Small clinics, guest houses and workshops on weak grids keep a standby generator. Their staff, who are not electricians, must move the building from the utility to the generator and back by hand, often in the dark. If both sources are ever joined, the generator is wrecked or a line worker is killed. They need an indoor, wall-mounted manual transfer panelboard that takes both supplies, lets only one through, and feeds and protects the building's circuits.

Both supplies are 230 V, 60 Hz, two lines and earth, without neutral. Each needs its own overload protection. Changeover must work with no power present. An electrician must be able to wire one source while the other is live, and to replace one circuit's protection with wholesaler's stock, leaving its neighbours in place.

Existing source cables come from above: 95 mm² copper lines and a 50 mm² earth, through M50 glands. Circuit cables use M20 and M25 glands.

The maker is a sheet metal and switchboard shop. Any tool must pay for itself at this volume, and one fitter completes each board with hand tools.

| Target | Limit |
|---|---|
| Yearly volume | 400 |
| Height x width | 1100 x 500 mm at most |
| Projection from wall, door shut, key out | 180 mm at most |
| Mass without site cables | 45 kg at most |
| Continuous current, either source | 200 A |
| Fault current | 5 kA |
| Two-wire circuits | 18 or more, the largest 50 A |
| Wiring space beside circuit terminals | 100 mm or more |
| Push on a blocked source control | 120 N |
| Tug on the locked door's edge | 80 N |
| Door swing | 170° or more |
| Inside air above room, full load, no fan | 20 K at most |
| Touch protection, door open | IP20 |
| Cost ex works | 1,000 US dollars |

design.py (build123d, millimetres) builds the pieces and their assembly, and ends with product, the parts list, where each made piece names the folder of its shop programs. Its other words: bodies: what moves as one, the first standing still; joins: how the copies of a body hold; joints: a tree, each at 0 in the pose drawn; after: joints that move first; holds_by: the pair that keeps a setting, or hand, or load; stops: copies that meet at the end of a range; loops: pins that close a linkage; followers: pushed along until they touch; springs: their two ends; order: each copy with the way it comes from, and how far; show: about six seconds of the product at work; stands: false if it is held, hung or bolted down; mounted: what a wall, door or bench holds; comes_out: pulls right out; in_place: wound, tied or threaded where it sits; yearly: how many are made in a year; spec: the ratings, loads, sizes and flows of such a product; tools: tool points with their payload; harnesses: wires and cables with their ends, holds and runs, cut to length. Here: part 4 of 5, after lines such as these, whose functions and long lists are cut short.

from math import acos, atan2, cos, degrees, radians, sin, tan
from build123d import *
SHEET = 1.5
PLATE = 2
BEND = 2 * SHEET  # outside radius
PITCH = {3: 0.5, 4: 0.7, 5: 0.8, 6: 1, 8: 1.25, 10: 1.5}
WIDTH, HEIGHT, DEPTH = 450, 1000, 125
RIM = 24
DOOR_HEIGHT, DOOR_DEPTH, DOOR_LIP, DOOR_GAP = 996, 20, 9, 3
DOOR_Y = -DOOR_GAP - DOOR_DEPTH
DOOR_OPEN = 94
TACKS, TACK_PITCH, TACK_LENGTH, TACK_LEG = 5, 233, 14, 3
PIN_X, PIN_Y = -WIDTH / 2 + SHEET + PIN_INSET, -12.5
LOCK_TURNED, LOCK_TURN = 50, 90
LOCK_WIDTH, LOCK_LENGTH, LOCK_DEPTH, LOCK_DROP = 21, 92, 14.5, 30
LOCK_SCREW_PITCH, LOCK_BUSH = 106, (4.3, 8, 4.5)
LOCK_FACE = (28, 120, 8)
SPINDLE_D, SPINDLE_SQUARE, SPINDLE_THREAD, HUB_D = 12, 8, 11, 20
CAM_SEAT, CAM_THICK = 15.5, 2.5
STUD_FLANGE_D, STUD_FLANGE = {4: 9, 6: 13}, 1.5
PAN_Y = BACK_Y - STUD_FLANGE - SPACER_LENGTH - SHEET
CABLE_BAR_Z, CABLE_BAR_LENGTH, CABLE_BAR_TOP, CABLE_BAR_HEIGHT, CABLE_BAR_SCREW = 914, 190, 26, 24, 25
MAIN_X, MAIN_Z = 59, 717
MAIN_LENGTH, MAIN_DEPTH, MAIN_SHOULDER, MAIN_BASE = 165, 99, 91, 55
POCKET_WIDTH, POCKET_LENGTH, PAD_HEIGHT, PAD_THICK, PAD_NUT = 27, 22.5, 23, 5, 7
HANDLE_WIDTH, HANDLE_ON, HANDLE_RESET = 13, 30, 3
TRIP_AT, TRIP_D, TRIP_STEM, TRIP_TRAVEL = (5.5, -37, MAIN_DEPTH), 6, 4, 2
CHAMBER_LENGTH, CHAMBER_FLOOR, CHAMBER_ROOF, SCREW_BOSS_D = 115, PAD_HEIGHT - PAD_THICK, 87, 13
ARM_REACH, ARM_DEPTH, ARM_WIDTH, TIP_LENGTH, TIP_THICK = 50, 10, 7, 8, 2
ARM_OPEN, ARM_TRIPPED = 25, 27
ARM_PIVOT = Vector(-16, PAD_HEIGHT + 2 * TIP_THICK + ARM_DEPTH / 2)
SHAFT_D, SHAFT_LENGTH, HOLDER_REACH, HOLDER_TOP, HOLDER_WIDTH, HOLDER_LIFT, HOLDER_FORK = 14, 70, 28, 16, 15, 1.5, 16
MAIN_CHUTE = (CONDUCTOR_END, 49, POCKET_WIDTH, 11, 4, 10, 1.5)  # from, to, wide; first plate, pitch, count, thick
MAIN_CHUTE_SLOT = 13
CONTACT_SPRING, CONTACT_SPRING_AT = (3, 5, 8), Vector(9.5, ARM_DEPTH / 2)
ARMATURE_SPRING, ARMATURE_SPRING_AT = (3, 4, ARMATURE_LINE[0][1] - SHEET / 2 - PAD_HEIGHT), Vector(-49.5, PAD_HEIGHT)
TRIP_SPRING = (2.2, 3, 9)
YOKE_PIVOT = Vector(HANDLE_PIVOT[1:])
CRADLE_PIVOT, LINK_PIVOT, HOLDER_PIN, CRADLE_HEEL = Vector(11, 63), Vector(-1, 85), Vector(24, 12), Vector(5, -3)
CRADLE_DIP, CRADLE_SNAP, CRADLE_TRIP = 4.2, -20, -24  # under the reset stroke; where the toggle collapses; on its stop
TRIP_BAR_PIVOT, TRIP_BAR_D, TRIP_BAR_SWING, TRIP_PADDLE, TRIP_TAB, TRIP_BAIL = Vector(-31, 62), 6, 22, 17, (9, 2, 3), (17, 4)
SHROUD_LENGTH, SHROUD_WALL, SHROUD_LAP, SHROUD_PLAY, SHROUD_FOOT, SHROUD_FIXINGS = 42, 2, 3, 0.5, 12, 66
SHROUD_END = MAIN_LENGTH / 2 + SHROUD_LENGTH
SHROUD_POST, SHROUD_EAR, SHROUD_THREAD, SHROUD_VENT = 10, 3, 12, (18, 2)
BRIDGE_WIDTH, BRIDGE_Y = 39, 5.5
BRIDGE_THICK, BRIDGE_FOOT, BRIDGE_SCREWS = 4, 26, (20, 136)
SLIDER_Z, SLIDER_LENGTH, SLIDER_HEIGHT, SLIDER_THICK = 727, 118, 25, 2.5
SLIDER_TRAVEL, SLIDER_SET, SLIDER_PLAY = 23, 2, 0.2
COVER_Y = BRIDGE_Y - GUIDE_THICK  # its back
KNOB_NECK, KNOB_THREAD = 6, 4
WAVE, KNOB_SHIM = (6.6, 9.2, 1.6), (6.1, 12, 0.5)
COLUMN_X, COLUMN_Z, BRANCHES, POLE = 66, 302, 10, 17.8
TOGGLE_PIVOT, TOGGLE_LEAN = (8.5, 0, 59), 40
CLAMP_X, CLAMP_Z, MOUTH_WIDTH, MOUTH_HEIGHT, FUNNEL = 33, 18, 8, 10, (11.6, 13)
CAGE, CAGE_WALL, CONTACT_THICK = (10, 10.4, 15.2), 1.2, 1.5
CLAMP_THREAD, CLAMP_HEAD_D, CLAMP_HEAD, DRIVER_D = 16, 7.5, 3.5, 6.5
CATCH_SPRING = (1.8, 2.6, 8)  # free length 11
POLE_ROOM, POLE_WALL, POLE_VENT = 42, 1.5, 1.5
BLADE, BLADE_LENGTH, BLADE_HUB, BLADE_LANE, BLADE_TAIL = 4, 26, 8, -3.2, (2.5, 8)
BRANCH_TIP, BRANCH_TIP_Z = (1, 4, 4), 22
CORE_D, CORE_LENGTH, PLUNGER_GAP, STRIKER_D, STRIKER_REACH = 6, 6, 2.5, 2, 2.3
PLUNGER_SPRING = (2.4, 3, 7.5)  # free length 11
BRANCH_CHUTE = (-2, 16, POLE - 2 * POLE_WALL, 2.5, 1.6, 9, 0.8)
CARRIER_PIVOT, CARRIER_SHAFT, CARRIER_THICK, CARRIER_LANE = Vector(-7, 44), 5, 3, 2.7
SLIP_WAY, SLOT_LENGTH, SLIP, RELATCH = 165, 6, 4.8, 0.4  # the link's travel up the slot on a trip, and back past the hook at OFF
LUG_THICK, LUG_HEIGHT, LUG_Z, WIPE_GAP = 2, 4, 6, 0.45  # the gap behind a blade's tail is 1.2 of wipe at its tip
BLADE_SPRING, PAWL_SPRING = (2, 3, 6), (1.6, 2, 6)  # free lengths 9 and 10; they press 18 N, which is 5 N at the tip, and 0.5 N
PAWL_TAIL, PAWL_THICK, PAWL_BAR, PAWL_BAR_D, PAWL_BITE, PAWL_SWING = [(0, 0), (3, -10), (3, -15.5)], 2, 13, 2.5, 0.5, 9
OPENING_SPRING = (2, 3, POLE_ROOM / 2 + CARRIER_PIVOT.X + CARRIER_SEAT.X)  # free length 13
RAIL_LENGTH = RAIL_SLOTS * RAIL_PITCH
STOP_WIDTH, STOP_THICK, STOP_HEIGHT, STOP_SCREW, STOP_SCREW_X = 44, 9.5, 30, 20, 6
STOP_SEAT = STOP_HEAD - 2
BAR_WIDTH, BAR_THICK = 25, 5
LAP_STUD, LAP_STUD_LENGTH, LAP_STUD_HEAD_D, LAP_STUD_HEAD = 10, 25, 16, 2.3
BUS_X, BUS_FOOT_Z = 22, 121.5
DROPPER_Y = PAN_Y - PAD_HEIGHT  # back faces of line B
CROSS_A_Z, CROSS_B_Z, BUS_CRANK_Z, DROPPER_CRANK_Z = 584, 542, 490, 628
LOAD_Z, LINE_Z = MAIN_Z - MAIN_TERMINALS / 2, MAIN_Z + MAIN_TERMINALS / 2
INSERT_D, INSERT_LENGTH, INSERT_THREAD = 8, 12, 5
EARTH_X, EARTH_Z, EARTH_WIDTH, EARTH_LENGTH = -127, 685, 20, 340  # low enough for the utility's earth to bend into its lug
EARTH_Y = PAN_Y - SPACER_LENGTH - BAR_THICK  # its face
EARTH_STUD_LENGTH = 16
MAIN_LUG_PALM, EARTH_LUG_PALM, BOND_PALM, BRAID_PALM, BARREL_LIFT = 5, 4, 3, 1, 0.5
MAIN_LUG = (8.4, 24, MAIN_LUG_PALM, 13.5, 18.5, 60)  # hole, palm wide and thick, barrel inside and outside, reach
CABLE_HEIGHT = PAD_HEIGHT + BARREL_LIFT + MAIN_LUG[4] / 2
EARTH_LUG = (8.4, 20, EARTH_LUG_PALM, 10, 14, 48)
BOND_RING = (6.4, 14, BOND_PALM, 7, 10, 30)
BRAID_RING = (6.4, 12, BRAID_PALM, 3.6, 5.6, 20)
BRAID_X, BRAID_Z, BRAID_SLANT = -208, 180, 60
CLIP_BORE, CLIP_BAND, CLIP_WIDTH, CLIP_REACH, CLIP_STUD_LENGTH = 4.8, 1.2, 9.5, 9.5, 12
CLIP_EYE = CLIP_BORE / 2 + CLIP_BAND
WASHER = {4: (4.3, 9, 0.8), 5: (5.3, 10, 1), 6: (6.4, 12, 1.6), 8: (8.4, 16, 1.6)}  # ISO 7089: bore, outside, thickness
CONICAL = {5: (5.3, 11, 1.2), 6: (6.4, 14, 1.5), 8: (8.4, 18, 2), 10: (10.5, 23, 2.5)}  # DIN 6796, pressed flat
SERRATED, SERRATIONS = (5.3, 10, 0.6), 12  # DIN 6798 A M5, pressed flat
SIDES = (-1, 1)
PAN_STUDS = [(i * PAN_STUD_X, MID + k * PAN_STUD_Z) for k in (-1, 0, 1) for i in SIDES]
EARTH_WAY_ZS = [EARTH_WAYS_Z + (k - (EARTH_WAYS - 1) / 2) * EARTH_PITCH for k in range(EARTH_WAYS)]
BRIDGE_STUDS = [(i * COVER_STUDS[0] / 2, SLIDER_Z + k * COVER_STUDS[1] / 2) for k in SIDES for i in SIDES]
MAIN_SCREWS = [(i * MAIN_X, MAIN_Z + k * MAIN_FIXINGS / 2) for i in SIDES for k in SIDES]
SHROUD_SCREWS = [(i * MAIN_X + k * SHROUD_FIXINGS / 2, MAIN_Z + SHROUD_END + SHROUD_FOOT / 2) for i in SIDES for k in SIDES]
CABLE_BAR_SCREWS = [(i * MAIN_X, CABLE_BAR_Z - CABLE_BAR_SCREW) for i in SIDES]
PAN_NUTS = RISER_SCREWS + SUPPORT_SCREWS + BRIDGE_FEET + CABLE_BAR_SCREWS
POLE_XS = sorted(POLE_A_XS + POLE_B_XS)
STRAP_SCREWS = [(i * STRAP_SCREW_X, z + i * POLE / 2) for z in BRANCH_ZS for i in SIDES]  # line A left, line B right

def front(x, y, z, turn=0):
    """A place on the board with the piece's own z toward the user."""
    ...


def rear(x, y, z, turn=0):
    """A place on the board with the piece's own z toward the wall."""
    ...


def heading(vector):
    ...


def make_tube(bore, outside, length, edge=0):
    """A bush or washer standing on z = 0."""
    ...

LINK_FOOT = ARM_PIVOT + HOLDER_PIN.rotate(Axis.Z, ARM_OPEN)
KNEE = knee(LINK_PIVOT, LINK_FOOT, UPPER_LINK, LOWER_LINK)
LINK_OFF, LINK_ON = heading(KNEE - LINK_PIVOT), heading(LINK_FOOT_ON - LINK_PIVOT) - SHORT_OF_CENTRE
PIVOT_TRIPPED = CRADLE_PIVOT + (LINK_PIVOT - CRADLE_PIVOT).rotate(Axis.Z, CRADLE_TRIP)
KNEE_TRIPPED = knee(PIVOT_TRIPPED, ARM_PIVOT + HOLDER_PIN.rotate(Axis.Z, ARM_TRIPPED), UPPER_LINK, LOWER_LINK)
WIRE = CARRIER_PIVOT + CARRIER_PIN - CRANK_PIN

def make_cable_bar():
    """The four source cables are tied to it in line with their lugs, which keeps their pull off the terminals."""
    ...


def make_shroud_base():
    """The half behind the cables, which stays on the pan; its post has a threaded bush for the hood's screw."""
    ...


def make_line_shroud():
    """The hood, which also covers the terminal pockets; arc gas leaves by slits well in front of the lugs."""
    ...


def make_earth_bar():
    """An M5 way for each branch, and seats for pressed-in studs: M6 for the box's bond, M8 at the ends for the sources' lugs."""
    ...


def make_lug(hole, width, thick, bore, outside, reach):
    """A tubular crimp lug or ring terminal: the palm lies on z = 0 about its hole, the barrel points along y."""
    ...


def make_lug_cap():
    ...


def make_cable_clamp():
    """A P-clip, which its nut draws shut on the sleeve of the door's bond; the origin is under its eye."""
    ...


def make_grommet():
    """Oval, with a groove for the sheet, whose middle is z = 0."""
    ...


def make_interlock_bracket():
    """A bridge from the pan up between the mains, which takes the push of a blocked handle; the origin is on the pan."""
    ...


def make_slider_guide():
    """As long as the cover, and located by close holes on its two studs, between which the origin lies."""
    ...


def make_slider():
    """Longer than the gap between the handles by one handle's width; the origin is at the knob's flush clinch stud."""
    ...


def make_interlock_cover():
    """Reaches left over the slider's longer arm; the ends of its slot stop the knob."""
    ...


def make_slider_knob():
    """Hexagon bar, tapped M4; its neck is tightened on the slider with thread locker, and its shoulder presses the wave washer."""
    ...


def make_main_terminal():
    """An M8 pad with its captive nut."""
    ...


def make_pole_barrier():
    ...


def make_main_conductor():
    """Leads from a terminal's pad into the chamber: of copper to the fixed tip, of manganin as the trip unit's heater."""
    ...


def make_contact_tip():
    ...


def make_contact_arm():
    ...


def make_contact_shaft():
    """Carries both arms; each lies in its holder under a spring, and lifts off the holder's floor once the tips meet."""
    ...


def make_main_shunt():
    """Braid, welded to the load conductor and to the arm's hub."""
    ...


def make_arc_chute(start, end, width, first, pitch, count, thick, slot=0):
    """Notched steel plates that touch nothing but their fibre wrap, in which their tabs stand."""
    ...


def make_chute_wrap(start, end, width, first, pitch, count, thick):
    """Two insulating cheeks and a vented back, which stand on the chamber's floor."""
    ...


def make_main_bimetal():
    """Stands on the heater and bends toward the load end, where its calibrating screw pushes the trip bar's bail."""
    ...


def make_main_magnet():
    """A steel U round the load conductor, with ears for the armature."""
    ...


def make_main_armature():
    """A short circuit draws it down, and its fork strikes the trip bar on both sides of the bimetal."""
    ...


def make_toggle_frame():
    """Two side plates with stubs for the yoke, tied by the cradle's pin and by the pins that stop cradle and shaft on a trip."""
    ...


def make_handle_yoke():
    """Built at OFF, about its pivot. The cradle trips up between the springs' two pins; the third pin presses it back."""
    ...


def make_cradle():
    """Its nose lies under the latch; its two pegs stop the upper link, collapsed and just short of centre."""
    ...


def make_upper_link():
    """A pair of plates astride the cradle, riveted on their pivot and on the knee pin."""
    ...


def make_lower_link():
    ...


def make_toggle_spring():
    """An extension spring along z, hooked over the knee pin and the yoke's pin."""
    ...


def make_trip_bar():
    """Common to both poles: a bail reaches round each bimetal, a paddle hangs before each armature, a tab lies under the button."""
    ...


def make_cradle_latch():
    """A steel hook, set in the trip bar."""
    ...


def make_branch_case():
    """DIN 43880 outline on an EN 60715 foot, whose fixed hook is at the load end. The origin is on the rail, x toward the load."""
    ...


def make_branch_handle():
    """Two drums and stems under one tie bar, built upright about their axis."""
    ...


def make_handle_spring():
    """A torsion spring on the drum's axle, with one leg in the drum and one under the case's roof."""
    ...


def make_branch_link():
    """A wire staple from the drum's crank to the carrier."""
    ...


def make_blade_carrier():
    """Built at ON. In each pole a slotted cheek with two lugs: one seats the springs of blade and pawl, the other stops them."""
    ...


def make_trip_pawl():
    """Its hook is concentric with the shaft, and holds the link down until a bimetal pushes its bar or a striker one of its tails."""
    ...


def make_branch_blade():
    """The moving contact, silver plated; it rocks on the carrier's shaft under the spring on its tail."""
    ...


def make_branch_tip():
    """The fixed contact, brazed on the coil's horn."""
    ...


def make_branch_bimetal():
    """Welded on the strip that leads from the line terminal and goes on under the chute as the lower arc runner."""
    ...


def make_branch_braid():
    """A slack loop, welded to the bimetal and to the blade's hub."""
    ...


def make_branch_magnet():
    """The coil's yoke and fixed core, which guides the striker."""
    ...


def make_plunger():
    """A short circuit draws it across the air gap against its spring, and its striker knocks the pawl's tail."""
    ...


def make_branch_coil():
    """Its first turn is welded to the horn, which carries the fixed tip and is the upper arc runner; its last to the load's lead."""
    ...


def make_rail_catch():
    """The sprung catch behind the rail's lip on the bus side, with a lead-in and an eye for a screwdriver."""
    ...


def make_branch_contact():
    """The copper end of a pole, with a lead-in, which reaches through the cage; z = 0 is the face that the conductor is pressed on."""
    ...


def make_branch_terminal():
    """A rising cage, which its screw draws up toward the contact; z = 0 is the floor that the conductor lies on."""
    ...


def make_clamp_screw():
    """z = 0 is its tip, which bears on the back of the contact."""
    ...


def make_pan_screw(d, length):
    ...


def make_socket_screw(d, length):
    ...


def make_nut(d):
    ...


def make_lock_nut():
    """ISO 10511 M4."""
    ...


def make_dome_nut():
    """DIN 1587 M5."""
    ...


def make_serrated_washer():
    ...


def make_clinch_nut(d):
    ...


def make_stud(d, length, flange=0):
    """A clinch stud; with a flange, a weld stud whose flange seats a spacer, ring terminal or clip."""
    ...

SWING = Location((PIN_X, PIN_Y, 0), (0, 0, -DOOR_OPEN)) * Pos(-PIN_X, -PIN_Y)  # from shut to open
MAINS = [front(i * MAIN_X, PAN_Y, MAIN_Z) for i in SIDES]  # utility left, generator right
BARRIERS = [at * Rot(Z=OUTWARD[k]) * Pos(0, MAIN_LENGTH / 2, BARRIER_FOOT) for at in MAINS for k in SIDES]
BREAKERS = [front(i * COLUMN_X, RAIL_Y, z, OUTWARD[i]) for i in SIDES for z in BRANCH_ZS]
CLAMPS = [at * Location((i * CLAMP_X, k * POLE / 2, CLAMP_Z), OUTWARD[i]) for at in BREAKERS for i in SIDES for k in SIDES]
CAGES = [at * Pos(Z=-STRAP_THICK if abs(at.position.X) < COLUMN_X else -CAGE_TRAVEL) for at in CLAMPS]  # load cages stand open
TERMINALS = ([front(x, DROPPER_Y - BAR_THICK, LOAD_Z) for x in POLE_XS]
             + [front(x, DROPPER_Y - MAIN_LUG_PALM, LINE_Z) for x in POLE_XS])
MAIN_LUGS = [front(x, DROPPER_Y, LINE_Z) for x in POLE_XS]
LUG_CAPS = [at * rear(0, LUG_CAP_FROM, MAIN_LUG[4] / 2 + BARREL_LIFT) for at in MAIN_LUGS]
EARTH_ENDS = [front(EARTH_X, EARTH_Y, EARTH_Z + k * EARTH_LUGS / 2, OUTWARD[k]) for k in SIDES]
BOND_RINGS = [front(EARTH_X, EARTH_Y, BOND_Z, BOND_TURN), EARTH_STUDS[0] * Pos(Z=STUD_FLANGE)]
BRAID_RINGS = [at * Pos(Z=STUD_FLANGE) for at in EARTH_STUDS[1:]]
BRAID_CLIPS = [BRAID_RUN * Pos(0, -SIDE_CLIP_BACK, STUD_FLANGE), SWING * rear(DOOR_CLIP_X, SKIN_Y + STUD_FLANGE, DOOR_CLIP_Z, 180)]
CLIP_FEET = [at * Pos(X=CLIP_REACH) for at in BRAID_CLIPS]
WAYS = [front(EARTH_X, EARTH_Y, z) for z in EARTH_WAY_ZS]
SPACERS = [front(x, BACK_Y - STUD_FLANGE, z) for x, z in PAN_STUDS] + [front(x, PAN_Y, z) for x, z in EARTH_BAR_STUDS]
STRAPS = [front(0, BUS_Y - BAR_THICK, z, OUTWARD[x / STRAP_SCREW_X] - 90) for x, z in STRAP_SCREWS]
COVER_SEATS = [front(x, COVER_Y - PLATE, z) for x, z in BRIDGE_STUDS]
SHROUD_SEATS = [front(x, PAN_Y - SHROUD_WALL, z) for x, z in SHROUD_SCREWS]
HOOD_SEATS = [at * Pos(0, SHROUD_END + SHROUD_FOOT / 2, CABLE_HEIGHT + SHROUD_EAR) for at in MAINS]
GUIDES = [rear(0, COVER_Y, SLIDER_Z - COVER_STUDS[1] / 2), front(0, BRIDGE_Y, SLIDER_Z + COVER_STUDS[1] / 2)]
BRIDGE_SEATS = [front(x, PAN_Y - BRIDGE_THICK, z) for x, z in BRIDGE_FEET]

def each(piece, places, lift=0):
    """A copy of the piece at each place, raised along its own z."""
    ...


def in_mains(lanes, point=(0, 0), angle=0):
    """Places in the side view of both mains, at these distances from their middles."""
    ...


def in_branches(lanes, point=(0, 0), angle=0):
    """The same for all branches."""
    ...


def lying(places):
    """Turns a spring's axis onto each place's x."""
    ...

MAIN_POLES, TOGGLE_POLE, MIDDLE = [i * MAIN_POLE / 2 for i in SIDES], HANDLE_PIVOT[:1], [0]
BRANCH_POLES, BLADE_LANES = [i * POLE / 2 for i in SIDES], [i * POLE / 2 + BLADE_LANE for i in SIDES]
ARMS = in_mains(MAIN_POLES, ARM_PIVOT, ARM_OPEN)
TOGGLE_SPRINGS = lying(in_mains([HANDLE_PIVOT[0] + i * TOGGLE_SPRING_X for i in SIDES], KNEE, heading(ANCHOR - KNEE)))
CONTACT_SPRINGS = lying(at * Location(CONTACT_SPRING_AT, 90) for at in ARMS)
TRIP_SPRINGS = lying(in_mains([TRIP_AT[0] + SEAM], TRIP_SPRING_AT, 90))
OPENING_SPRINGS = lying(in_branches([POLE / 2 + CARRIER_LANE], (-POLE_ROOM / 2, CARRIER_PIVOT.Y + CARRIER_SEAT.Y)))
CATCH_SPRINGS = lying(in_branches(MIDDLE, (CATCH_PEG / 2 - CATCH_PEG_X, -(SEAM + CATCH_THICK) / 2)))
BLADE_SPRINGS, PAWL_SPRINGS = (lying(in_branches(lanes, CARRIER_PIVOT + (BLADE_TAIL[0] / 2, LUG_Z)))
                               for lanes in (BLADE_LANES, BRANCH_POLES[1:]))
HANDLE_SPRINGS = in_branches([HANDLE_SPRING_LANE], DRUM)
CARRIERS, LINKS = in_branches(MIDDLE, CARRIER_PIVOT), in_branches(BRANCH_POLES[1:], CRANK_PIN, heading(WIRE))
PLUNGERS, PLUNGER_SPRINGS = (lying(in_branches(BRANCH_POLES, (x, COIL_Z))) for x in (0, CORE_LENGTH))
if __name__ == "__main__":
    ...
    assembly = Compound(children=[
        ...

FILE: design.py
        *each(make_main_terminal(), [front(x, DROPPER_Y, z) for x in POLE_XS for z in (LOAD_Z, LINE_Z)]),  # Main terminal
        *each(make_main_conductor(), in_mains(MAIN_POLES)),  # Main conductor
        *each(make_main_conductor(), [at * Rot(Y=180) for at in in_mains(MAIN_POLES)]),  # Main heater
        *each(make_contact_tip(), in_mains(MAIN_POLES, (ARM_PIVOT.X + ARM_REACH, PAD_HEIGHT + TIP_THICK))),  # Fixed tip
        *each(make_contact_tip(), [at * Pos(ARM_REACH, -ARM_DEPTH / 2) for at in ARMS]),  # Moving tip
        *each(make_contact_arm(), ARMS),  # Contact arm
        *each(make_tube(*CONTACT_SPRING), CONTACT_SPRINGS),  # Contact spring
        *each(make_contact_shaft(), in_mains(MIDDLE, ARM_PIVOT, ARM_OPEN)),  # Contact shaft
        *each(make_main_shunt(), in_mains(MAIN_POLES, ARM_PIVOT)),  # Main shunt
        *each(make_arc_chute(*MAIN_CHUTE, MAIN_CHUTE_SLOT), in_mains(MAIN_POLES, (0, CHAMBER_FLOOR))),  # Main arc chute
        *each(make_chute_wrap(*MAIN_CHUTE), in_mains(MAIN_POLES, (0, CHAMBER_FLOOR))),  # Main chute wrap
        *each(make_main_bimetal(), in_mains(MAIN_POLES)),  # Main bimetal
        *each(make_main_magnet(), in_mains(MAIN_POLES)),  # Main magnet
        *each(make_main_armature(), in_mains(MAIN_POLES)),  # Main armature
        *each(make_tube(*ARMATURE_SPRING), lying(in_mains(MAIN_POLES, ARMATURE_SPRING_AT, 90))),  # Armature spring
        *each(make_toggle_frame(), in_mains(TOGGLE_POLE)),  # Toggle frame
        *each(make_handle_yoke(), in_mains(TOGGLE_POLE, YOKE_PIVOT)),  # Handle yoke
        *each(make_cradle(), in_mains(TOGGLE_POLE)),  # Cradle
        *each(make_upper_link(), in_mains(TOGGLE_POLE, LINK_PIVOT, LINK_OFF)),  # Upper link
        *each(make_lower_link(), in_mains(TOGGLE_POLE, KNEE, heading(LINK_FOOT - KNEE))),  # Lower link
        *each(make_toggle_spring(), TOGGLE_SPRINGS),  # Toggle spring
        *each(make_trip_bar(), in_mains(MIDDLE, TRIP_BAR_PIVOT)),  # Trip bar
        *each(make_cradle_latch(), in_mains(TOGGLE_POLE, TRIP_BAR_PIVOT)),  # Cradle latch
        *each(make_tube(*TRIP_SPRING), TRIP_SPRINGS),  # Trip spring
        *each(make_socket_screw(4, 60), [front(x, PAN_Y - MAIN_BASE, z) for x, z in MAIN_SCREWS]),  # Main screw
        *each(make_pole_barrier(), BARRIERS),  # Pole barrier
        *each(make_lug(*MAIN_LUG), MAIN_LUGS),  # Main lug
        *each(make_lug_cap(), LUG_CAPS[::2]),  # Lug cap A
        *each(make_lug_cap(), LUG_CAPS[1::2]),  # Lug cap B
        *each(make_tube(*CONICAL[8]), TERMINALS),  # Terminal washer
        *each(make_socket_screw(8, 20), TERMINALS, CONICAL[8][2]),  # Terminal bolt
        front(0, PAN_Y, CABLE_BAR_Z) * make_cable_bar(),  # Cable bar-1
        *each(make_pan_screw(5, 8), [front(x, PAN_Y - SHEET, z) for x, z in CABLE_BAR_SCREWS]),  # Cable bar screw
        *each(make_shroud_base(), MAINS),  # Shroud base
        *each(make_line_shroud(), MAINS),  # Line shroud
        *each(make_pan_screw(4, 12), HOOD_SEATS),  # Hood screw
        *each(make_clinch_nut(4), [rear(x, PAN_Y + SHEET, z) for x, z in SHROUD_SCREWS]),  # Shroud nut
        *each(make_tube(*WASHER[4]), SHROUD_SEATS),  # Shroud washer
        *each(make_pan_screw(4, 8), SHROUD_SEATS, WASHER[4][2]),  # Shroud screw

        front(0, PAN_Y, MAIN_Z) * make_interlock_bracket(),  # Interlock bracket-1
        *each(make_serrated_washer(), BRIDGE_SEATS),  # Interlock washer
        *each(make_pan_screw(5, 10), BRIDGE_SEATS, SERRATED[2]),  # Interlock screw
        *each(make_stud(5, 15), [front(x, BRIDGE_Y + BRIDGE_THICK, z) for x, z in BRIDGE_STUDS]),  # Cover stud
        *each(make_slider_guide(), GUIDES),  # Slider guide
        front(SLIDER_SET, COVER_Y, SLIDER_Z) * make_slider(),  # Slider-1
        front(0, COVER_Y, SLIDER_Z) * make_interlock_cover(),  # Interlock cover-1
        front(SLIDER_SET, COVER_Y - PLATE, SLIDER_Z) * make_tube(*KNOB_SHIM),  # Knob washer-1
        front(SLIDER_SET, COVER_Y - PLATE - KNOB_SHIM[2], SLIDER_Z) * make_tube(*WAVE),  # Wave washer-1
        front(SLIDER_SET, COVER_Y, SLIDER_Z) * make_slider_knob(),  # Slider knob-1
        front(SLIDER_SET, COVER_Y + SLIDER_THICK, SLIDER_Z) * make_stud(KNOB_THREAD, 12),  # Knob stud-1
        *each(make_tube(*WASHER[5]), COVER_SEATS),  # Cover washer
        *each(make_dome_nut(), COVER_SEATS, WASHER[5][2]),  # Dome nut

        *each(make_branch_case(), BREAKERS),  # Branch case
        *each(make_branch_handle(), [at * Location(TOGGLE_PIVOT, (0, -TOGGLE_LEAN, 0)) for at in BREAKERS]),  # Branch handle
        *each(make_rail_catch(), [at * Rot(Z=180) for at in BREAKERS]),  # Rail catch
        *each(make_branch_contact(), CLAMPS),  # Branch contact
        *each(make_branch_terminal(), CAGES),  # Branch terminal
        *each(make_clamp_screw(), CLAMPS, CONTACT_THICK),  # Clamp screw
        *each(make_tube(*CATCH_SPRING), CATCH_SPRINGS),  # Catch spring
        *each(make_branch_link(), LINKS),  # Branch link
        *each(make_blade_carrier(), CARRIERS),  # Blade carrier
        *each(make_trip_pawl(), CARRIERS),  # Trip pawl
        *each(make_tube(*OPENING_SPRING), OPENING_SPRINGS),  # Opening spring
        *each(make_tube(*PAWL_SPRING), PAWL_SPRINGS),  # Pawl spring
        *each(make_handle_spring(), HANDLE_SPRINGS),  # Handle spring
        *each(make_branch_bimetal(), in_branches(BRANCH_POLES)),  # Branch bimetal
        *each(make_branch_braid(), in_branches(BLADE_LANES)),  # Branch braid
        *each(make_branch_blade(), in_branches(BLADE_LANES, CARRIER_PIVOT)),  # Branch blade
        *each(make_tube(*BLADE_SPRING), BLADE_SPRINGS),  # Blade spring
        *each(make_branch_tip(), in_branches(BLADE_LANES, (CARRIER_PIVOT.X + BLADE / 2, BRANCH_TIP_Z))),  # Branch tip
        *each(make_branch_magnet(), in_branches(BRANCH_POLES)),  # Branch magnet
        *each(make_plunger(), PLUNGERS),  # Plunger
        *each(make_tube(*PLUNGER_SPRING), PLUNGER_SPRINGS),  # Plunger spring
        *each(make_branch_coil(), in_branches(BRANCH_POLES)),  # Branch coil
        *each(make_arc_chute(*BRANCH_CHUTE), in_branches(BRANCH_POLES, (0, POLE_WALL))),  # Branch arc chute
        *each(make_chute_wrap(*BRANCH_CHUTE), in_branches(BRANCH_POLES, (0, POLE_WALL))),  # Branch chute wrap

        front(EARTH_X, EARTH_Y, EARTH_Z) * make_earth_bar(),  # Earth bar-1
        *each(make_tube(*CONICAL[5]), WAYS),  # Earth washer
        *each(make_pan_screw(5, 10), WAYS, CONICAL[5][2]),  # Earth screw
        *each(make_lug(*EARTH_LUG), EARTH_ENDS),  # Earth lug
        *each(make_tube(*CONICAL[8]), EARTH_ENDS, EARTH_LUG_PALM),  # Earth lug washer
        *each(make_stud(8, 20), EARTH_ENDS, -BAR_THICK),  # Earth lug stud
        *each(make_nut(8), EARTH_ENDS, EARTH_LUG_PALM + CONICAL[8][2]),  # Earth lug nut
        BOND_RINGS[0] * Pos(Z=-BAR_THICK) * make_stud(6, 18),  # Bond stud-1
        *each(make_lug(*BOND_RING), BOND_RINGS),  # Bond terminal
        *each(make_lug(*BRAID_RING), BRAID_RINGS),  # Braid terminal
        *each(make_cable_clamp(), BRAID_CLIPS),  # Cable clamp
        *each(make_tube(*WASHER[4]), CLIP_FEET, 2 * CLIP_BAND),  # Clip washer
        *each(make_lock_nut(), CLIP_FEET, 2 * CLIP_BAND + WASHER[4][2]),  # Clip nut
        front(BRAID_X, SHEET / 2, BRAID_Z) * make_grommet(),  # Grommet-1
    ])


# ---------------------------------------------------------------- Product

def copies(name, count, after=0):
    return [f"{name}-{after + k + 1}" for k in range(count)]


def spot(place, *offset):
    """A point of a placed piece, in the product's frame."""
    return [round(v, 3) for v in (place * Pos(*offset)).position]


def way(place, *direction):
    """A direction of a placed piece, in the product's frame."""
    return [round(v, 6) for v in (place * Pos(*direction)).position - place.position]


def thread(d, start, end, male=False, at=(0, 0)):
    return {"male": male, "d": d, "pitch": PITCH[d], "from": [*at, start], "to": [*at, end]}


def crimped(terminal, stud, place, ring):
    """The end of a lead at the barrel of its ring terminal."""
    *_, outside, reach = ring
    return {"on": stud, "drawn": terminal, "by": "ring M6", "after": terminal,
            "at": spot(place, 0, reach, outside / 2 + BARREL_LIFT), "out": way(place, 0, 1, 0)}


def clipped(clamp, place):
    """A lead in the eye of its clamp."""
    return {"by": clamp, "after": clamp, "at": spot(place, 0, 0, CLIP_EYE), "along": way(place, 0, 1, 0)}


def put(names, side, travel):
    return {"put": names, "from": side, "travel": travel}


USER, WALL, ABOVE, BELOW = [0, -1, 0], [0, 1, 0], [0, 0, 1], [0, 0, -1]
INSIDE, OUTSIDE = way(SWING, *WALL), way(SWING, *USER)  # the two faces of the open door
SOURCES = ["utility", "generator"]
CIRCUITS = range(1, len(BREAKERS) + 1)
STUDS = len(PAN_STUDS)
PAN_INSERTS = [*copies("Pan nut", len(PAN_NUTS)), *copies("Main nut", 4), *copies("Shroud nut", 4), *copies("Earth bar stud", 2)]
SLEEVED_STRAPS = [(f"Strap-{k + 1}", f"Strap sleeve {'AB'[k % 2]}-{k // 2 + 1}") for k in range(len(STRAPS))]
# The bars from back to front, each with its studs and its sleeves
DROPPERS = [(f"Dropper {line}-{n}", [f"Lap stud-{3 * k + n}"], [f"Sleeve {line}-{n}"]) for k, line in enumerate("AB") for n in (1, 2)]
CROSS_BARS = [("Cross bar A-1", ["Lap stud-3"], copies("Cross sleeve A", 2)), ("Cross bar B-1", ["Lap stud-6"], ["Cross sleeve B-1"])]
BUSBARS = [(f"Busbar {line}-1", [], [f"Bus sleeve {line}-1"]) for line in "AB"]
# What fastens each end of the door's bond, in the order of fitting
SIDE_END, DOOR_END = ([f"Braid terminal-{n}", *[f"Stud {part}-{len(SPACERS + BOND_RINGS) + n}" for part in ("washer", "nut")],
                       f"Cable clamp-{n}", f"Clip washer-{n}", f"Clip nut-{n}"] for n in (1, 2))

# The door shuts until its lip meets the rim. It opens 195 degrees, until its free edge or lock lands on the wall; as the wall
#   is no piece, the stop named is the box's corner, 4 degrees further on
BOX_CORNER = Vector(BEND - WIDTH / 2 - PIN_X, BEND - PIN_Y)
DOOR_SHUT = DOOR_OPEN + round(degrees(DOOR_GAP / (WIDTH / 2 - BEND - PIN_X)), 2)
DOOR_WIDE = DOOR_OPEN - round(270 - heading(BOX_CORNER) + degrees(acos((PIN_Y - DOOR_Y + BEND) / BOX_CORNER.length)), 1)
LOCKED, UNLOCKED = -LOCK_TURNED, LOCK_TURN - LOCK_TURNED
FREES = {"utility": SLIDER_TRAVEL / 2 - SLIDER_SET, "generator": -SLIDER_TRAVEL / 2 - SLIDER_SET}
TOGGLE_SWING = round(LINK_ON - LINK_OFF, 2)
TOGGLE_TRIPPED = round(heading(KNEE_TRIPPED - PIVOT_TRIPPED) - CRADLE_TRIP - LINK_OFF, 2)
BLADE_ROCK = round(degrees(WIPE_GAP / BLADE_TAIL[1]), 1)

# Rating: 52 kVA, with 1.8 A/mm2 in the bars; a fault drives the busbars apart with 0.47 N a mm
VOLTS, AMPS, FAULT_KA, PEAK_FACTOR = 230, 225, 6, 1.7
FAULT_PUSH = round(0.2 * (PEAK_FACTOR * FAULT_KA) ** 2 / (2 * BUS_X) * (CROSS_B_Z - BUS_FOOT_Z))

BEIGE = {"material": "steel DC01", "finish": "#b3b0a1 paint"}
GALVANISED = {"material": "galvanised steel DX51D", "finish": "zinc steel"}
COPPER = {"material": "copper ETP", "finish": "tin"}
TINNED = {"material": "copper", "finish": "tin"}
LOCK_UNIT = {"bought": "flush swing-handle cabinet lock with key, 90 degree turn", "material": "zinc", "finish": "zinc steel"}
MCCB = {"bought": "moulded case circuit breaker 2-pole 230 V 225 A, 250 A frame"}
MCB = {"bought": "miniature circuit breaker 2-pole 230 V 6 kA, 16 to 63 A"}  # 2 x 63, 4 x 40, 6 x 32, 4 x 20, 4 x 16 A
STEEL = {"material": "steel DC01", "finish": "zinc steel"}
COILED = {"material": "spring steel", "finish": "blackened steel"}
BARE = {"material": "copper ETP", "finish": "copper"}
SILVER = {"material": "fine silver", "finish": "silver"}
BIMETAL = {"material": "bimetal strip steel", "finish": "steel"}
MOULDED = {"material": "PBT-GF30 V0", "finish": "#e6e0cc plastic"}
FIBRE = {"material": "vulcanised fibre", "finish": "#9c2b20 plastic"}
MANGANIN = {"material": "copper alloy CuMn12Ni (manganin)", "finish": "copper"}
# What the sealed breakers hold, and how many of each in one breaker; the usual build of their kind
MAIN_WORKS = {
    "Main conductor": (2, BARE), "Fixed tip": (2, SILVER), "Moving tip": (2, SILVER), "Contact arm": (2, BARE),
    "Contact spring": (2, COILED), "Contact shaft": (1, MOULDED), "Main shunt": (2, BARE), "Main heater": (2, MANGANIN),
    "Main arc chute": (2, STEEL), "Main chute wrap": (2, FIBRE),
    "Main bimetal": (2, BIMETAL), "Main magnet": (2, STEEL), "Main armature": (2, STEEL), "Armature spring": (2, COILED),
    "Toggle frame": (1, STEEL), "Handle yoke": (1, STEEL), "Cradle": (1, STEEL), "Upper link": (1, STEEL), "Lower link": (1, STEEL),
    "Toggle spring": (2, COILED), "Trip bar": (1, MOULDED), "Cradle latch": (1, STEEL), "Trip spring": (1, COILED)}

BRANCH_WORKS = {
    "Branch link": (1, STEEL), "Blade carrier": (1, MOULDED), "Trip pawl": (1, MOULDED), "Opening spring": (1, COILED),
    "Pawl spring": (1, COILED), "Handle spring": (1, COILED), "Branch bimetal": (2, BIMETAL), "Branch braid": (2, BARE),
    "Branch blade": (2, {**BARE, "finish": "silver"}), "Blade spring": (2, COILED), "Branch tip": (2, SILVER),
    "Branch magnet": (2, STEEL), "Plunger": (2, STEEL), "Plunger spring": (2, COILED), "Branch coil": (2, BARE),
    "Branch arc chute": (2, STEEL), "Branch chute wrap": (2, FIBRE), "Catch spring": (1, COILED)}
SPRING = {d: {"bought": f"DIN 6796 M{d} conical spring washer", "material": "spring steel", "finish": "zinc steel"} for d in CONICAL}


def cap_steps(n, inward):
    """The brackets get their nuts under the press before they are welded on."""
    pairs = list(zip(copies("Dead front bracket", 2, 2 * n), copies("Bracket nut", 2, 2 * n)))
    return [{"put": [f"End cap-{n + 1}"]},
            *[{"group": bracket, "steps": [{"put": [bracket]}, put([nut], WALL, 10)]} for bracket, nut in pairs],
            put([f"@{bracket}" for bracket, _ in pairs], inward, 60)]


def bar_steps(bars):
    """Each bar gets its stud under the press, then its sleeves, and is laid in from the front."""
    return [step for bar, studs, sleeves in bars for step in (
        {"group": bar, "steps": [{"put": [bar]}, *[put([stud], WALL, 60) for stud in studs], {"put": sleeves, "in_place": "threaded"}]},
        put([f"@{bar}"], USER, 130))]


def behind_rim(name):
    """Goes in through the front and then sideways onto the left wall."""
    return {"put": [name], "path": [[2 * RIM, 0, 0], [0, -DEPTH, 0]]}


def works(table, n):
    return [copy for name, (count, _) in table.items() for copy in copies(name, count, count * (n - 1))]


def sprung(name, places, length, ends):
    """Coil springs from their places along z, each between its pair of bodies."""
    return [{"copy": copy, "from": [first, spot(at)], "to": [second, spot(at, 0, 0, length)]}
            for copy, at, (first, second) in zip(copies(name, len(places)), places, ends)]


def pivot(name, on, place, **more):
    """A hinge inside a breaker, named for the body that it carries."""
    return {"name": name, "type": "hinge", "on": on, "moves": name, "at": spot(place), "axis": way(place, 0, 0, 1), **more}


def main_joints(k, source):
    def at(point):
        return in_mains(TOGGLE_POLE, point)[k]

    held_on = {"interlock": FREES[source], source: HANDLE_ON}
    return [pivot(f"{source} cradle", "box", at(CRADLE_PIVOT), range=[CRADLE_TRIP, CRADLE_DIP],
                  after={**held_on, f"{source} trip": TRIP_TRAVEL, f"{source} toggle": TOGGLE_TRIPPED}),
            pivot(f"{source} toggle", f"{source} cradle", at(LINK_PIVOT), range=[0, TOGGLE_SWING],
                  after={**held_on, f"{source} cradle": 0}),
            pivot(f"{source} link", f"{source} toggle", at(KNEE)),
            pivot(f"{source} shaft", "box", at(ARM_PIVOT)),
            pivot(f"{source} arms", f"{source} shaft", at(ARM_PIVOT), range=[0, round(degrees(HOLDER_LIFT / HOLDER_REACH), 1)]),
            pivot(f"{source} trip bar", "box", at(TRIP_BAR_PIVOT), range=[0, TRIP_BAR_SWING])]


def branch_joints(n):
    shaft, pin, carrier = CARRIERS[n - 1], LINKS[n - 1] * Pos(WIRE.length, 0), f"branch carrier {n}"
    return [pivot(carrier, "box", shaft),
            pivot(f"branch blades {n}", carrier, shaft, range=[-BLADE_ROCK, BLADE_ROCK]),
            pivot(f"branch pawl {n}", carrier, shaft, range=[-PAWL_SWING, 0]),
            {"name": f"branch link {n}", "type": "turn-slide", "on": carrier, "moves": f"branch link {n}", "at": spot(pin),
             "axis": way(shaft, *polar(1, SLIP_WAY)), "about": way(shaft, 0, 0, 1), "range": [-RELATCH, SLIP],
             "after": {f"plungers {n}": PLUNGER_GAP}},
            {"name": f"plungers {n}", "type": "slide", "on": "box", "moves": f"plungers {n}", "at": spot(PLUNGERS[2 * n - 1]),
             "axis": way(shaft, -1, 0, 0), "range": [0, PLUNGER_GAP], "holds_by": "load"}]


def main_to(source, handle, toggle, cradle=0, seconds=0.1):
    return {"move": {source: handle, f"{source} toggle": toggle, f"{source} cradle": cradle}, "seconds": seconds}


def switching(source, snap, handle, toggle):
    """The handle goes as far as the snap; then the toggle flies over, while the cradle stays latched."""
    return [{"move": {source: snap}, "seconds": 0.3}, main_to(source, handle, toggle)]


def branches_to(angle, slip, circuits=CIRCUITS):
    moves = {joint: value for n in circuits for joint, value in ((f"branch {n}", angle), (f"branch link {n}.slide", slip))}
    return {"move": moves, "seconds": 0.3}


def main_unit(n):
    return ([f"{name}-{n}" for name in ("Main base", "Main cover", "Main handle", "Trip button")]
            + copies("Main terminal", 4, 4 * n - 4) + works(MAIN_WORKS, n))


def branch_unit(n):
    return ([f"{name}-{n}" for name in ("Branch case", "Branch handle", "Rail catch")] + works(BRANCH_WORKS, n)
            + [copy for name in ("Branch contact", "Branch terminal", "Clamp screw") for copy in copies(name, 4, 4 * n - 4)])


def column_steps(n):
    """A rail is filled from its upper end."""
    return [{"put": [f"DIN rail-{n + 1}"]}, put([f"End stop-{2 * n + 1}"], BELOW, 50),
            *[put(branch_unit(n * BRANCHES + k + 1), ABOVE, RAIL_LENGTH - 2 * POLE * k) for k in range(BRANCHES)],
            put([f"End stop-{2 * n + 2}"], ABOVE, 50), put(copies("End stop screw", 2, 2 * n), USER, 80)]


product = {
    "name": "Manual transfer panelboard, two 225 A mains and twenty two-pole branches",
    "yearly": 400,
    "pieces": {
        "Box wrap": {"folder": "box_wrap", **BEIGE},
        "End cap": {"folder": "end_cap", **BEIGE},
        "Tie rail": {"folder": "tie_rail", **BEIGE},
        "Dead front bracket": {"folder": "dead_front_bracket", **BEIGE},
        "Keeper": {"folder": "keeper", **BEIGE, "material": "structural steel S355"},
        "Box leaf": {"folder": "box_leaf", **BEIGE, "material": "mild steel S235"},
        "Door leaf": {"folder": "door_leaf", **BEIGE, "material": "mild steel S235"},
        "Hinge pin": {"folder": "hinge_pin", "material": "cold-heading steel C10C", "finish": "zinc steel"},
        "Door": {"folder": "door", **BEIGE},
        "Door stiffener": {"folder": "door_stiffener", **BEIGE},
        "Lock cam": {"folder": "lock_cam", "material": "structural steel S355", "finish": "zinc steel"},
        "Dead front": {"folder": "dead_front", **BEIGE},
        "Pan": {"folder": "pan", **GALVANISED},
        "Riser": {"folder": "riser", **GALVANISED},
        "Spacer": {"folder": "spacer", "material": "brass C360", "finish": "brass"},
        "Insulating sheet": {"folder": "insulating_sheet", "material": "PC V0", "finish": "black plastic"},
        "Cable bar": {"folder": "cable_bar", **GALVANISED},
        "Bus support": {"folder": "bus_support", "material": "BMC", "finish": "#9c2b20 plastic"},
        **{f"Busbar {line}": {"folder": f"busbar_{line.lower()}", **COPPER, "threads": [
            thread(5, BAR_THICK, 0, at=(x - side * BUS_X, z - BUS_FOOT_Z)) for x, z in STRAP_SCREWS if x * side > 0]}
           for line, side in zip("AB", SIDES)},
        "Cross bar A": {"folder": "cross_bar_a", **COPPER},
        "Cross bar B": {"folder": "cross_bar_b", **COPPER},
        "Dropper A": {"folder": "dropper_a", **COPPER},
        "Dropper B": {"folder": "dropper_b", **COPPER},
        "Strap": {"folder": "strap", **COPPER},
        "Earth bar": {"folder": "earth_bar", **COPPER, "threads": [
            thread(5, 0, -BAR_THICK, at=(0, z - EARTH_Z)) for z in EARTH_WAY_ZS]},
        "Interlock bracket": {"folder": "interlock_bracket", **BEIGE, "material": "mild steel S235"},
        "Interlock cover": {"folder": "interlock_cover", **BEIGE},
        "Slider": {"folder": "slider", **BEIGE, "material": "structural steel S355"},
        "Slider guide": {"folder": "slider_guide", **BEIGE},
        "Slider knob": {"folder": "slider_knob", "material": "brass C360", "finish": "brass"},

        "Lock body": {**LOCK_UNIT, "grams": 150, "threads": [
            thread(4, 0, LOCK_FACE[2] - 1, at=(0, k * LOCK_SCREW_PITCH / 2 - LOCK_DROP)) for k in SIDES]},
        "Lock spindle": {**LOCK_UNIT, "grams": 22, "threads": [
            thread(6, -CAM_SEAT - CAM_THICK, SPINDLE_THREAD - CAM_SEAT - CAM_THICK)]},
        "Lock lever": {**LOCK_UNIT, "finish": "chrome", "grams": 45},
        "Lock plug": {**LOCK_UNIT, "finish": "chrome", "grams": 10},
        "Key": {**LOCK_UNIT, "material": "brass C260", "finish": "brass", "grams": 7},
        "Cam washer": {"bought": "three-tab washer M6, sold with the lock", "material": "steel DC01", "finish": "zinc steel"},
        "Lock bush": {"bought": "clamping bush M4, sold with the lock", "material": "zinc", "finish": "zinc steel"},
        "Main base": {**MCCB, "material": "BMC", "finish": "#8d9096 plastic", "grams": 540},
        "Main cover": {**MCCB, "material": "PC V0", "finish": "#c9ccd6 plastic", "grams": 250},
        "Main handle": {**MCCB, "material": "PA6-GF30 V0", "finish": "#2b2d3a plastic", "grams": 20},
        "Trip button": {**MCCB, "material": "PA6 V0", "finish": "#e8821e plastic", "grams": 1},
        "Main terminal": {**MCCB, **TINNED, "grams": 30, "threads": [thread(8, 0, -PAD_THICK - PAD_NUT)]},
        "Branch case": {**MCB, "material": "PA6 V0", "finish": "#d6d7dc plastic", "grams": 80},
        "Branch handle": {**MCB, "material": "PA6 V0", "finish": "#1746b4 plastic", "grams": 4},
        "Rail catch": {**MCB, "material": "PA6 V0", "finish": "white plastic", "grams": 1},
        "Branch contact": {**MCB, **TINNED, "grams": 1.5},
        "Branch terminal": {**MCB, "material": "steel DC01", "finish": "zinc steel", "grams": 5,
                            "threads": [thread(5, CAGE[2] - CAGE_WALL, MOUTH_HEIGHT)]},
        "Clamp screw": {**MCB, "material": "bolt steel 23MnB4", "finish": "zinc steel", "grams": 3,
                        "threads": [thread(5, CLAMP_THREAD, 0, male=True)]},
        **{name: {**MCCB, **stuff} for name, (_, stuff) in MAIN_WORKS.items()},
        **{name: {**MCB, **stuff} for name, (_, stuff) in BRANCH_WORKS.items()},
        "Pole barrier": {"bought": "flexible interphase barrier for a 250 A frame", "material": "TPE", "finish": "black plastic"},
        "Shroud base": {"bought": "terminal shield back plate for a 2-pole 250 A frame", "material": "PC V0", "finish": "grey plastic",
                        "threads": [thread(4, CABLE_HEIGHT, CABLE_HEIGHT - SHROUD_THREAD, at=(0, SHROUD_END + SHROUD_FOOT / 2))]},
        "Line shroud": {"bought": "long terminal shield IP20 for a 2-pole 250 A frame", "material": "PC V0", "finish": "clear"},
        "DIN rail": {"bought": "DIN rail EN 60715 TH35-7.5, slotted, 425 long", **GALVANISED},
        "End stop": {"bought": "screw end stop for TH35 rail", "material": "PA6 V0", "finish": "grey plastic",
                     "threads": [thread(3, STOP_SEAT, 0, at=(STOP_SCREW_X, 0))]},
        "Main lug": {"bought": "tubular cable lug 95 mm2 M8", **TINNED},  # supplied empty, for the installer to crimp
        "Earth lug": {"bought": "tubular cable lug 50 mm2 M8", **TINNED},
        "Bond terminal": {"bought": "tubular cable lug 25 mm2 M6", **TINNED},
        "Braid terminal": {"bought": "ring terminal 4 mm2 M6", **TINNED},
        "Cable clamp": {"bought": "P-clip 4.8 mm for M4", "material": "PA6 V0", "finish": "grey plastic"},
        "Grommet": {"bought": "oval rubber grommet 20 x 10 for 1.5 sheet", "material": "rubber EPDM", "finish": "grey plastic"},
        **{name: {"bought": "adhesive-lined U edging for 1.5 sheet, 150 long", "material": "PVC", "finish": "#b3b0a1 plastic"}
           for name in ("Door edging", "Front edging")},
        "Wave washer": {"bought": "crest-to-crest wave spring for a 6 shaft, free height 3.8, 8 N/mm",
                        "material": "stainless spring steel 301", "finish": "steel"},
        "Knob washer": {"bought": "DIN 988 shim washer 6 x 12 x 0.5", "material": "stainless steel 304", "finish": "steel"},
        **{f"{name} {line}": {"bought": f"{part}, {colour}", "material": "TPE", "finish": f"{colour} plastic"}
           for line, colour in (("A", "red"), ("B", "blue")) for name, part in {
               "Sleeve": "heat-shrink busbar sleeve 30/15, cut for a dropper",
               "Cross sleeve": "heat-shrink busbar sleeve 30/15, cut for a cross bar",
               "Bus sleeve": "heat-shrink busbar sleeve 30/15, cut for a busbar",
               "Strap sleeve": "heat-shrink sleeve 12/4, cut for a strap",
               "Lug cap": "soft insulating cap for a 95 mm2 lug"}.items()},
        "Circuit directory": {"bought": "self-adhesive label 105 x 152", "material": "PET", "finish": "white plastic"},
        "Data label": {"bought": "self-adhesive label 60 x 51", "material": "PET", "finish": "white plastic"},
        "Support insert": {"bought": "knurled blind moulding insert M5 x 12", "material": "brass C360", "finish": "brass",
                           "threads": [thread(5, 0, 1 - INSERT_LENGTH)]},
        "Stiffener tack": {"bought": "MIG filler ER70S-6, laid as a tack", **BEIGE, "material": "mild steel S235"},
        "Pan stud": {"bought": "wide-flange weld stud M6 x 25", "material": "mild steel S235", "finish": "steel",
                     "threads": [thread(6, STUD_FLANGE, 25, male=True)]},
        # Thread and flange of each earth stud are capped for coating, so the terminal lies on bare metal
        "Earth stud": {"bought": "wide-flange earthing weld stud M6 x 16", "material": "mild steel S235", "finish": "steel",
                       "threads": [thread(6, STUD_FLANGE, EARTH_STUD_LENGTH, male=True)]},
        "Clip stud": {"bought": "wide-flange weld stud M4 x 12", "material": "mild steel S235", "finish": "steel",
                      "threads": [thread(4, STUD_FLANGE, CLIP_STUD_LENGTH, male=True)]},
        "Lap stud": {"bought": "heavy-head knurled press-in stud M10 x 25", "material": "bolt steel 23MnB4", "finish": "zinc steel",
                     "threads": [thread(LAP_STUD, BAR_THICK, LAP_STUD_LENGTH, male=True)]},
        "Bar washer": SPRING[5], "Strap washer": SPRING[5], "Earth washer": SPRING[5], "Stud washer": SPRING[6],
        "Lap washer": SPRING[LAP_STUD], "Terminal washer": SPRING[8], "Earth lug washer": SPRING[8],
        **{name: {"bought": "DIN 6798 A M5 serrated washer", "material": "spring steel", "finish": "zinc steel"}
           for name in ("Dead front washer", "Interlock washer")},
        **{name: {"bought": part} for part, names in {
            "ISO7045 M3x20": ["End stop screw"],
            "ISO7045 M4x8": ["Shroud screw"],
            "ISO7045 M4x12": ["Lock screw", "Hood screw"],
            "ISO7045 M5x8": ["Riser screw", "Rail screw", "Cable bar screw", "Dead front screw"],
            "ISO7045 M5x10": ["Earth screw", "Interlock screw", "Strap screw"],
            "ISO7045 M5x12": ["Support screw"],
            "ISO7045 M5x16": ["Bar screw"],
            "ISO4762 M4x60": ["Main screw"],
            "ISO4762 M8x20": ["Terminal bolt"],
            "ISO4017 M6x10": ["Cam bolt"],
            "ISO4032 M6": ["Stud nut"],
            "ISO4032 M8": ["Earth lug nut"],
            "ISO4032 M10": ["Lap nut"],
            "ISO10511 M4": ["Clip nut"],
            "DIN1587 M5": ["Dome nut"],
            "ISO7089 M4": ["Shroud washer", "Clip washer"],
            "ISO7089 M5": ["Support washer", "Cover washer"],
            "CLINCH M4": ["Main nut", "Shroud nut"],
            "CLINCH M5": ["Pan nut", "Riser nut", "Bracket nut"],
            "STUD M4x12": ["Knob stud"],
            "STUD M5x15": ["Cover stud"],
            "STUD M6x18": ["Bond stud"],
            "STUD M6x25": ["Earth bar stud"],
            "STUD M8x20": ["Earth lug stud"],
        }.items() for name in names},
    },
    "bodies": {
        "box": ["Box wrap-1"],
        "door": ["Door-1", "Door stiffener-1", *copies("Door leaf", 3), "Circuit directory-1", "Data label-1",
                 *copies("Stiffener tack", TACKS), "Lock body-1", *copies("Lock bush", 2), *copies("Lock screw", 2),
                 "Earth stud-3", "Clip stud-2", *DOOR_END, "Door edging-1"],
        "lock cam": ["Lock spindle-1", "Lock cam-1", "Cam washer-1", "Cam bolt-1"],
        "lock lever": ["Lock lever-1"],
        "lock plug": ["Lock plug-1"],
        "door key": ["Key-1"],
        "slider": ["Slider-1", "Slider knob-1", "Knob stud-1", "Wave washer-1", "Knob washer-1"],
        **{f"{source} handle": [f"Main handle-{n}", f"Handle yoke-{n}"] for n, source in enumerate(SOURCES, 1)},
        **{f"{source} {body}": works({name: MAIN_WORKS[name] for name in names}, n)
           for n, source in enumerate(SOURCES, 1) for body, names in {
               "cradle": ["Cradle"], "toggle": ["Upper link"], "link": ["Lower link"], "shaft": ["Contact shaft", "Contact spring"],
               "arms": ["Contact arm", "Moving tip"], "trip bar": ["Trip bar", "Cradle latch"]}.items()},
        **{f"{source} button": [f"Trip button-{n}"] for n, source in enumerate(SOURCES, 1)},
        **{f"branch handle {n}": [f"Branch handle-{n}"] for n in CIRCUITS},
        **{f"{body} {n}": works({name: BRANCH_WORKS[name] for name in names}, n) for n in CIRCUITS for body, names in {
            "branch link": ["Branch link"], "branch carrier": ["Blade carrier", "Blade spring", "Pawl spring"],
            "branch blades": ["Branch blade"], "branch pawl": ["Trip pawl"], "plungers": ["Plunger"]}.items()},
        **{f"rail catch {n}": [f"Rail catch-{n}"] for n in CIRCUITS},
    },
    "joins": [
        # MIG seams and tacks; the brackets and tie rails are spot welded and the studs stud welded
        *[["Box wrap-1", name, "weld"] for name in
          [*copies("End cap", 2), *copies("Tie rail", 2), *copies("Box leaf", 3), "Keeper-1",
           *copies("Pan stud", STUDS), *copies("Earth stud", 2), "Clip stud-1"]],
        *[[f"Dead front bracket-{k + 1}", f"End cap-{k // 2 + 1}", "weld"] for k in range(4)],
        *[["Door-1", name, "weld"] for name in ["Door stiffener-1", *copies("Door leaf", 3), "Earth stud-3", "Clip stud-2"]],
        *[[tack, name, "weld"] for tack in copies("Stiffener tack", TACKS) for name in ("Door-1", "Door stiffener-1")],
        *[[stud, bar, "press"] for bar, studs, _ in DROPPERS + CROSS_BARS for stud in studs],
        *[[f"Bracket nut-{k + 1}", f"Dead front bracket-{k + 1}", "press"] for k in range(4)],
        *[[name, "Pan-1", "press"] for name in PAN_INSERTS],
        *[[f"Riser nut-{k + 1}", f"Riser-{k // 2 + 1}", "press"] for k in range(4)],
        *[[name, "Interlock bracket-1", "press"] for name in copies("Cover stud", 4)], ["Knob stud-1", "Slider-1", "press"],
        *[[name, "Earth bar-1", "press"] for name in [*copies("Earth lug stud", 2), "Bond stud-1"]],
        ["Grommet-1", "Box wrap-1", "snap"],
        # The barriers' soft feet are squeezed a tenth in their grooves
        *[[f"Pole barrier-{k + 1}", f"Main base-{k // 2 + 1}", "press"] for k in range(4)],
        *[[f"Bus support-{k // 2 + 1}", f"Support insert-{k + 1}", "overmould"] for k in range(6)],
        *[[f"Hinge pin-{k + 1}", f"Box leaf-{k + 1}", "rests"] for k in range(3)],
        *[[tube, bar, "press"] for bar, _, sleeves in DROPPERS + CROSS_BARS + BUSBARS for tube in sleeves],
        *[[tube, strap, "press"] for strap, tube in SLEEVED_STRAPS],
        *[[f"Lug cap {'AB'[k % 2]}-{k // 2 + 1}", f"Main lug-{k + 1}", "press"] for k in range(len(MAIN_LUGS))],
        *[[name, "Door-1", "glue"] for name in ("Circuit directory-1", "Data label-1", "Door edging-1")],
        ["Front edging-1", "Dead front-1", "glue"],
    ],
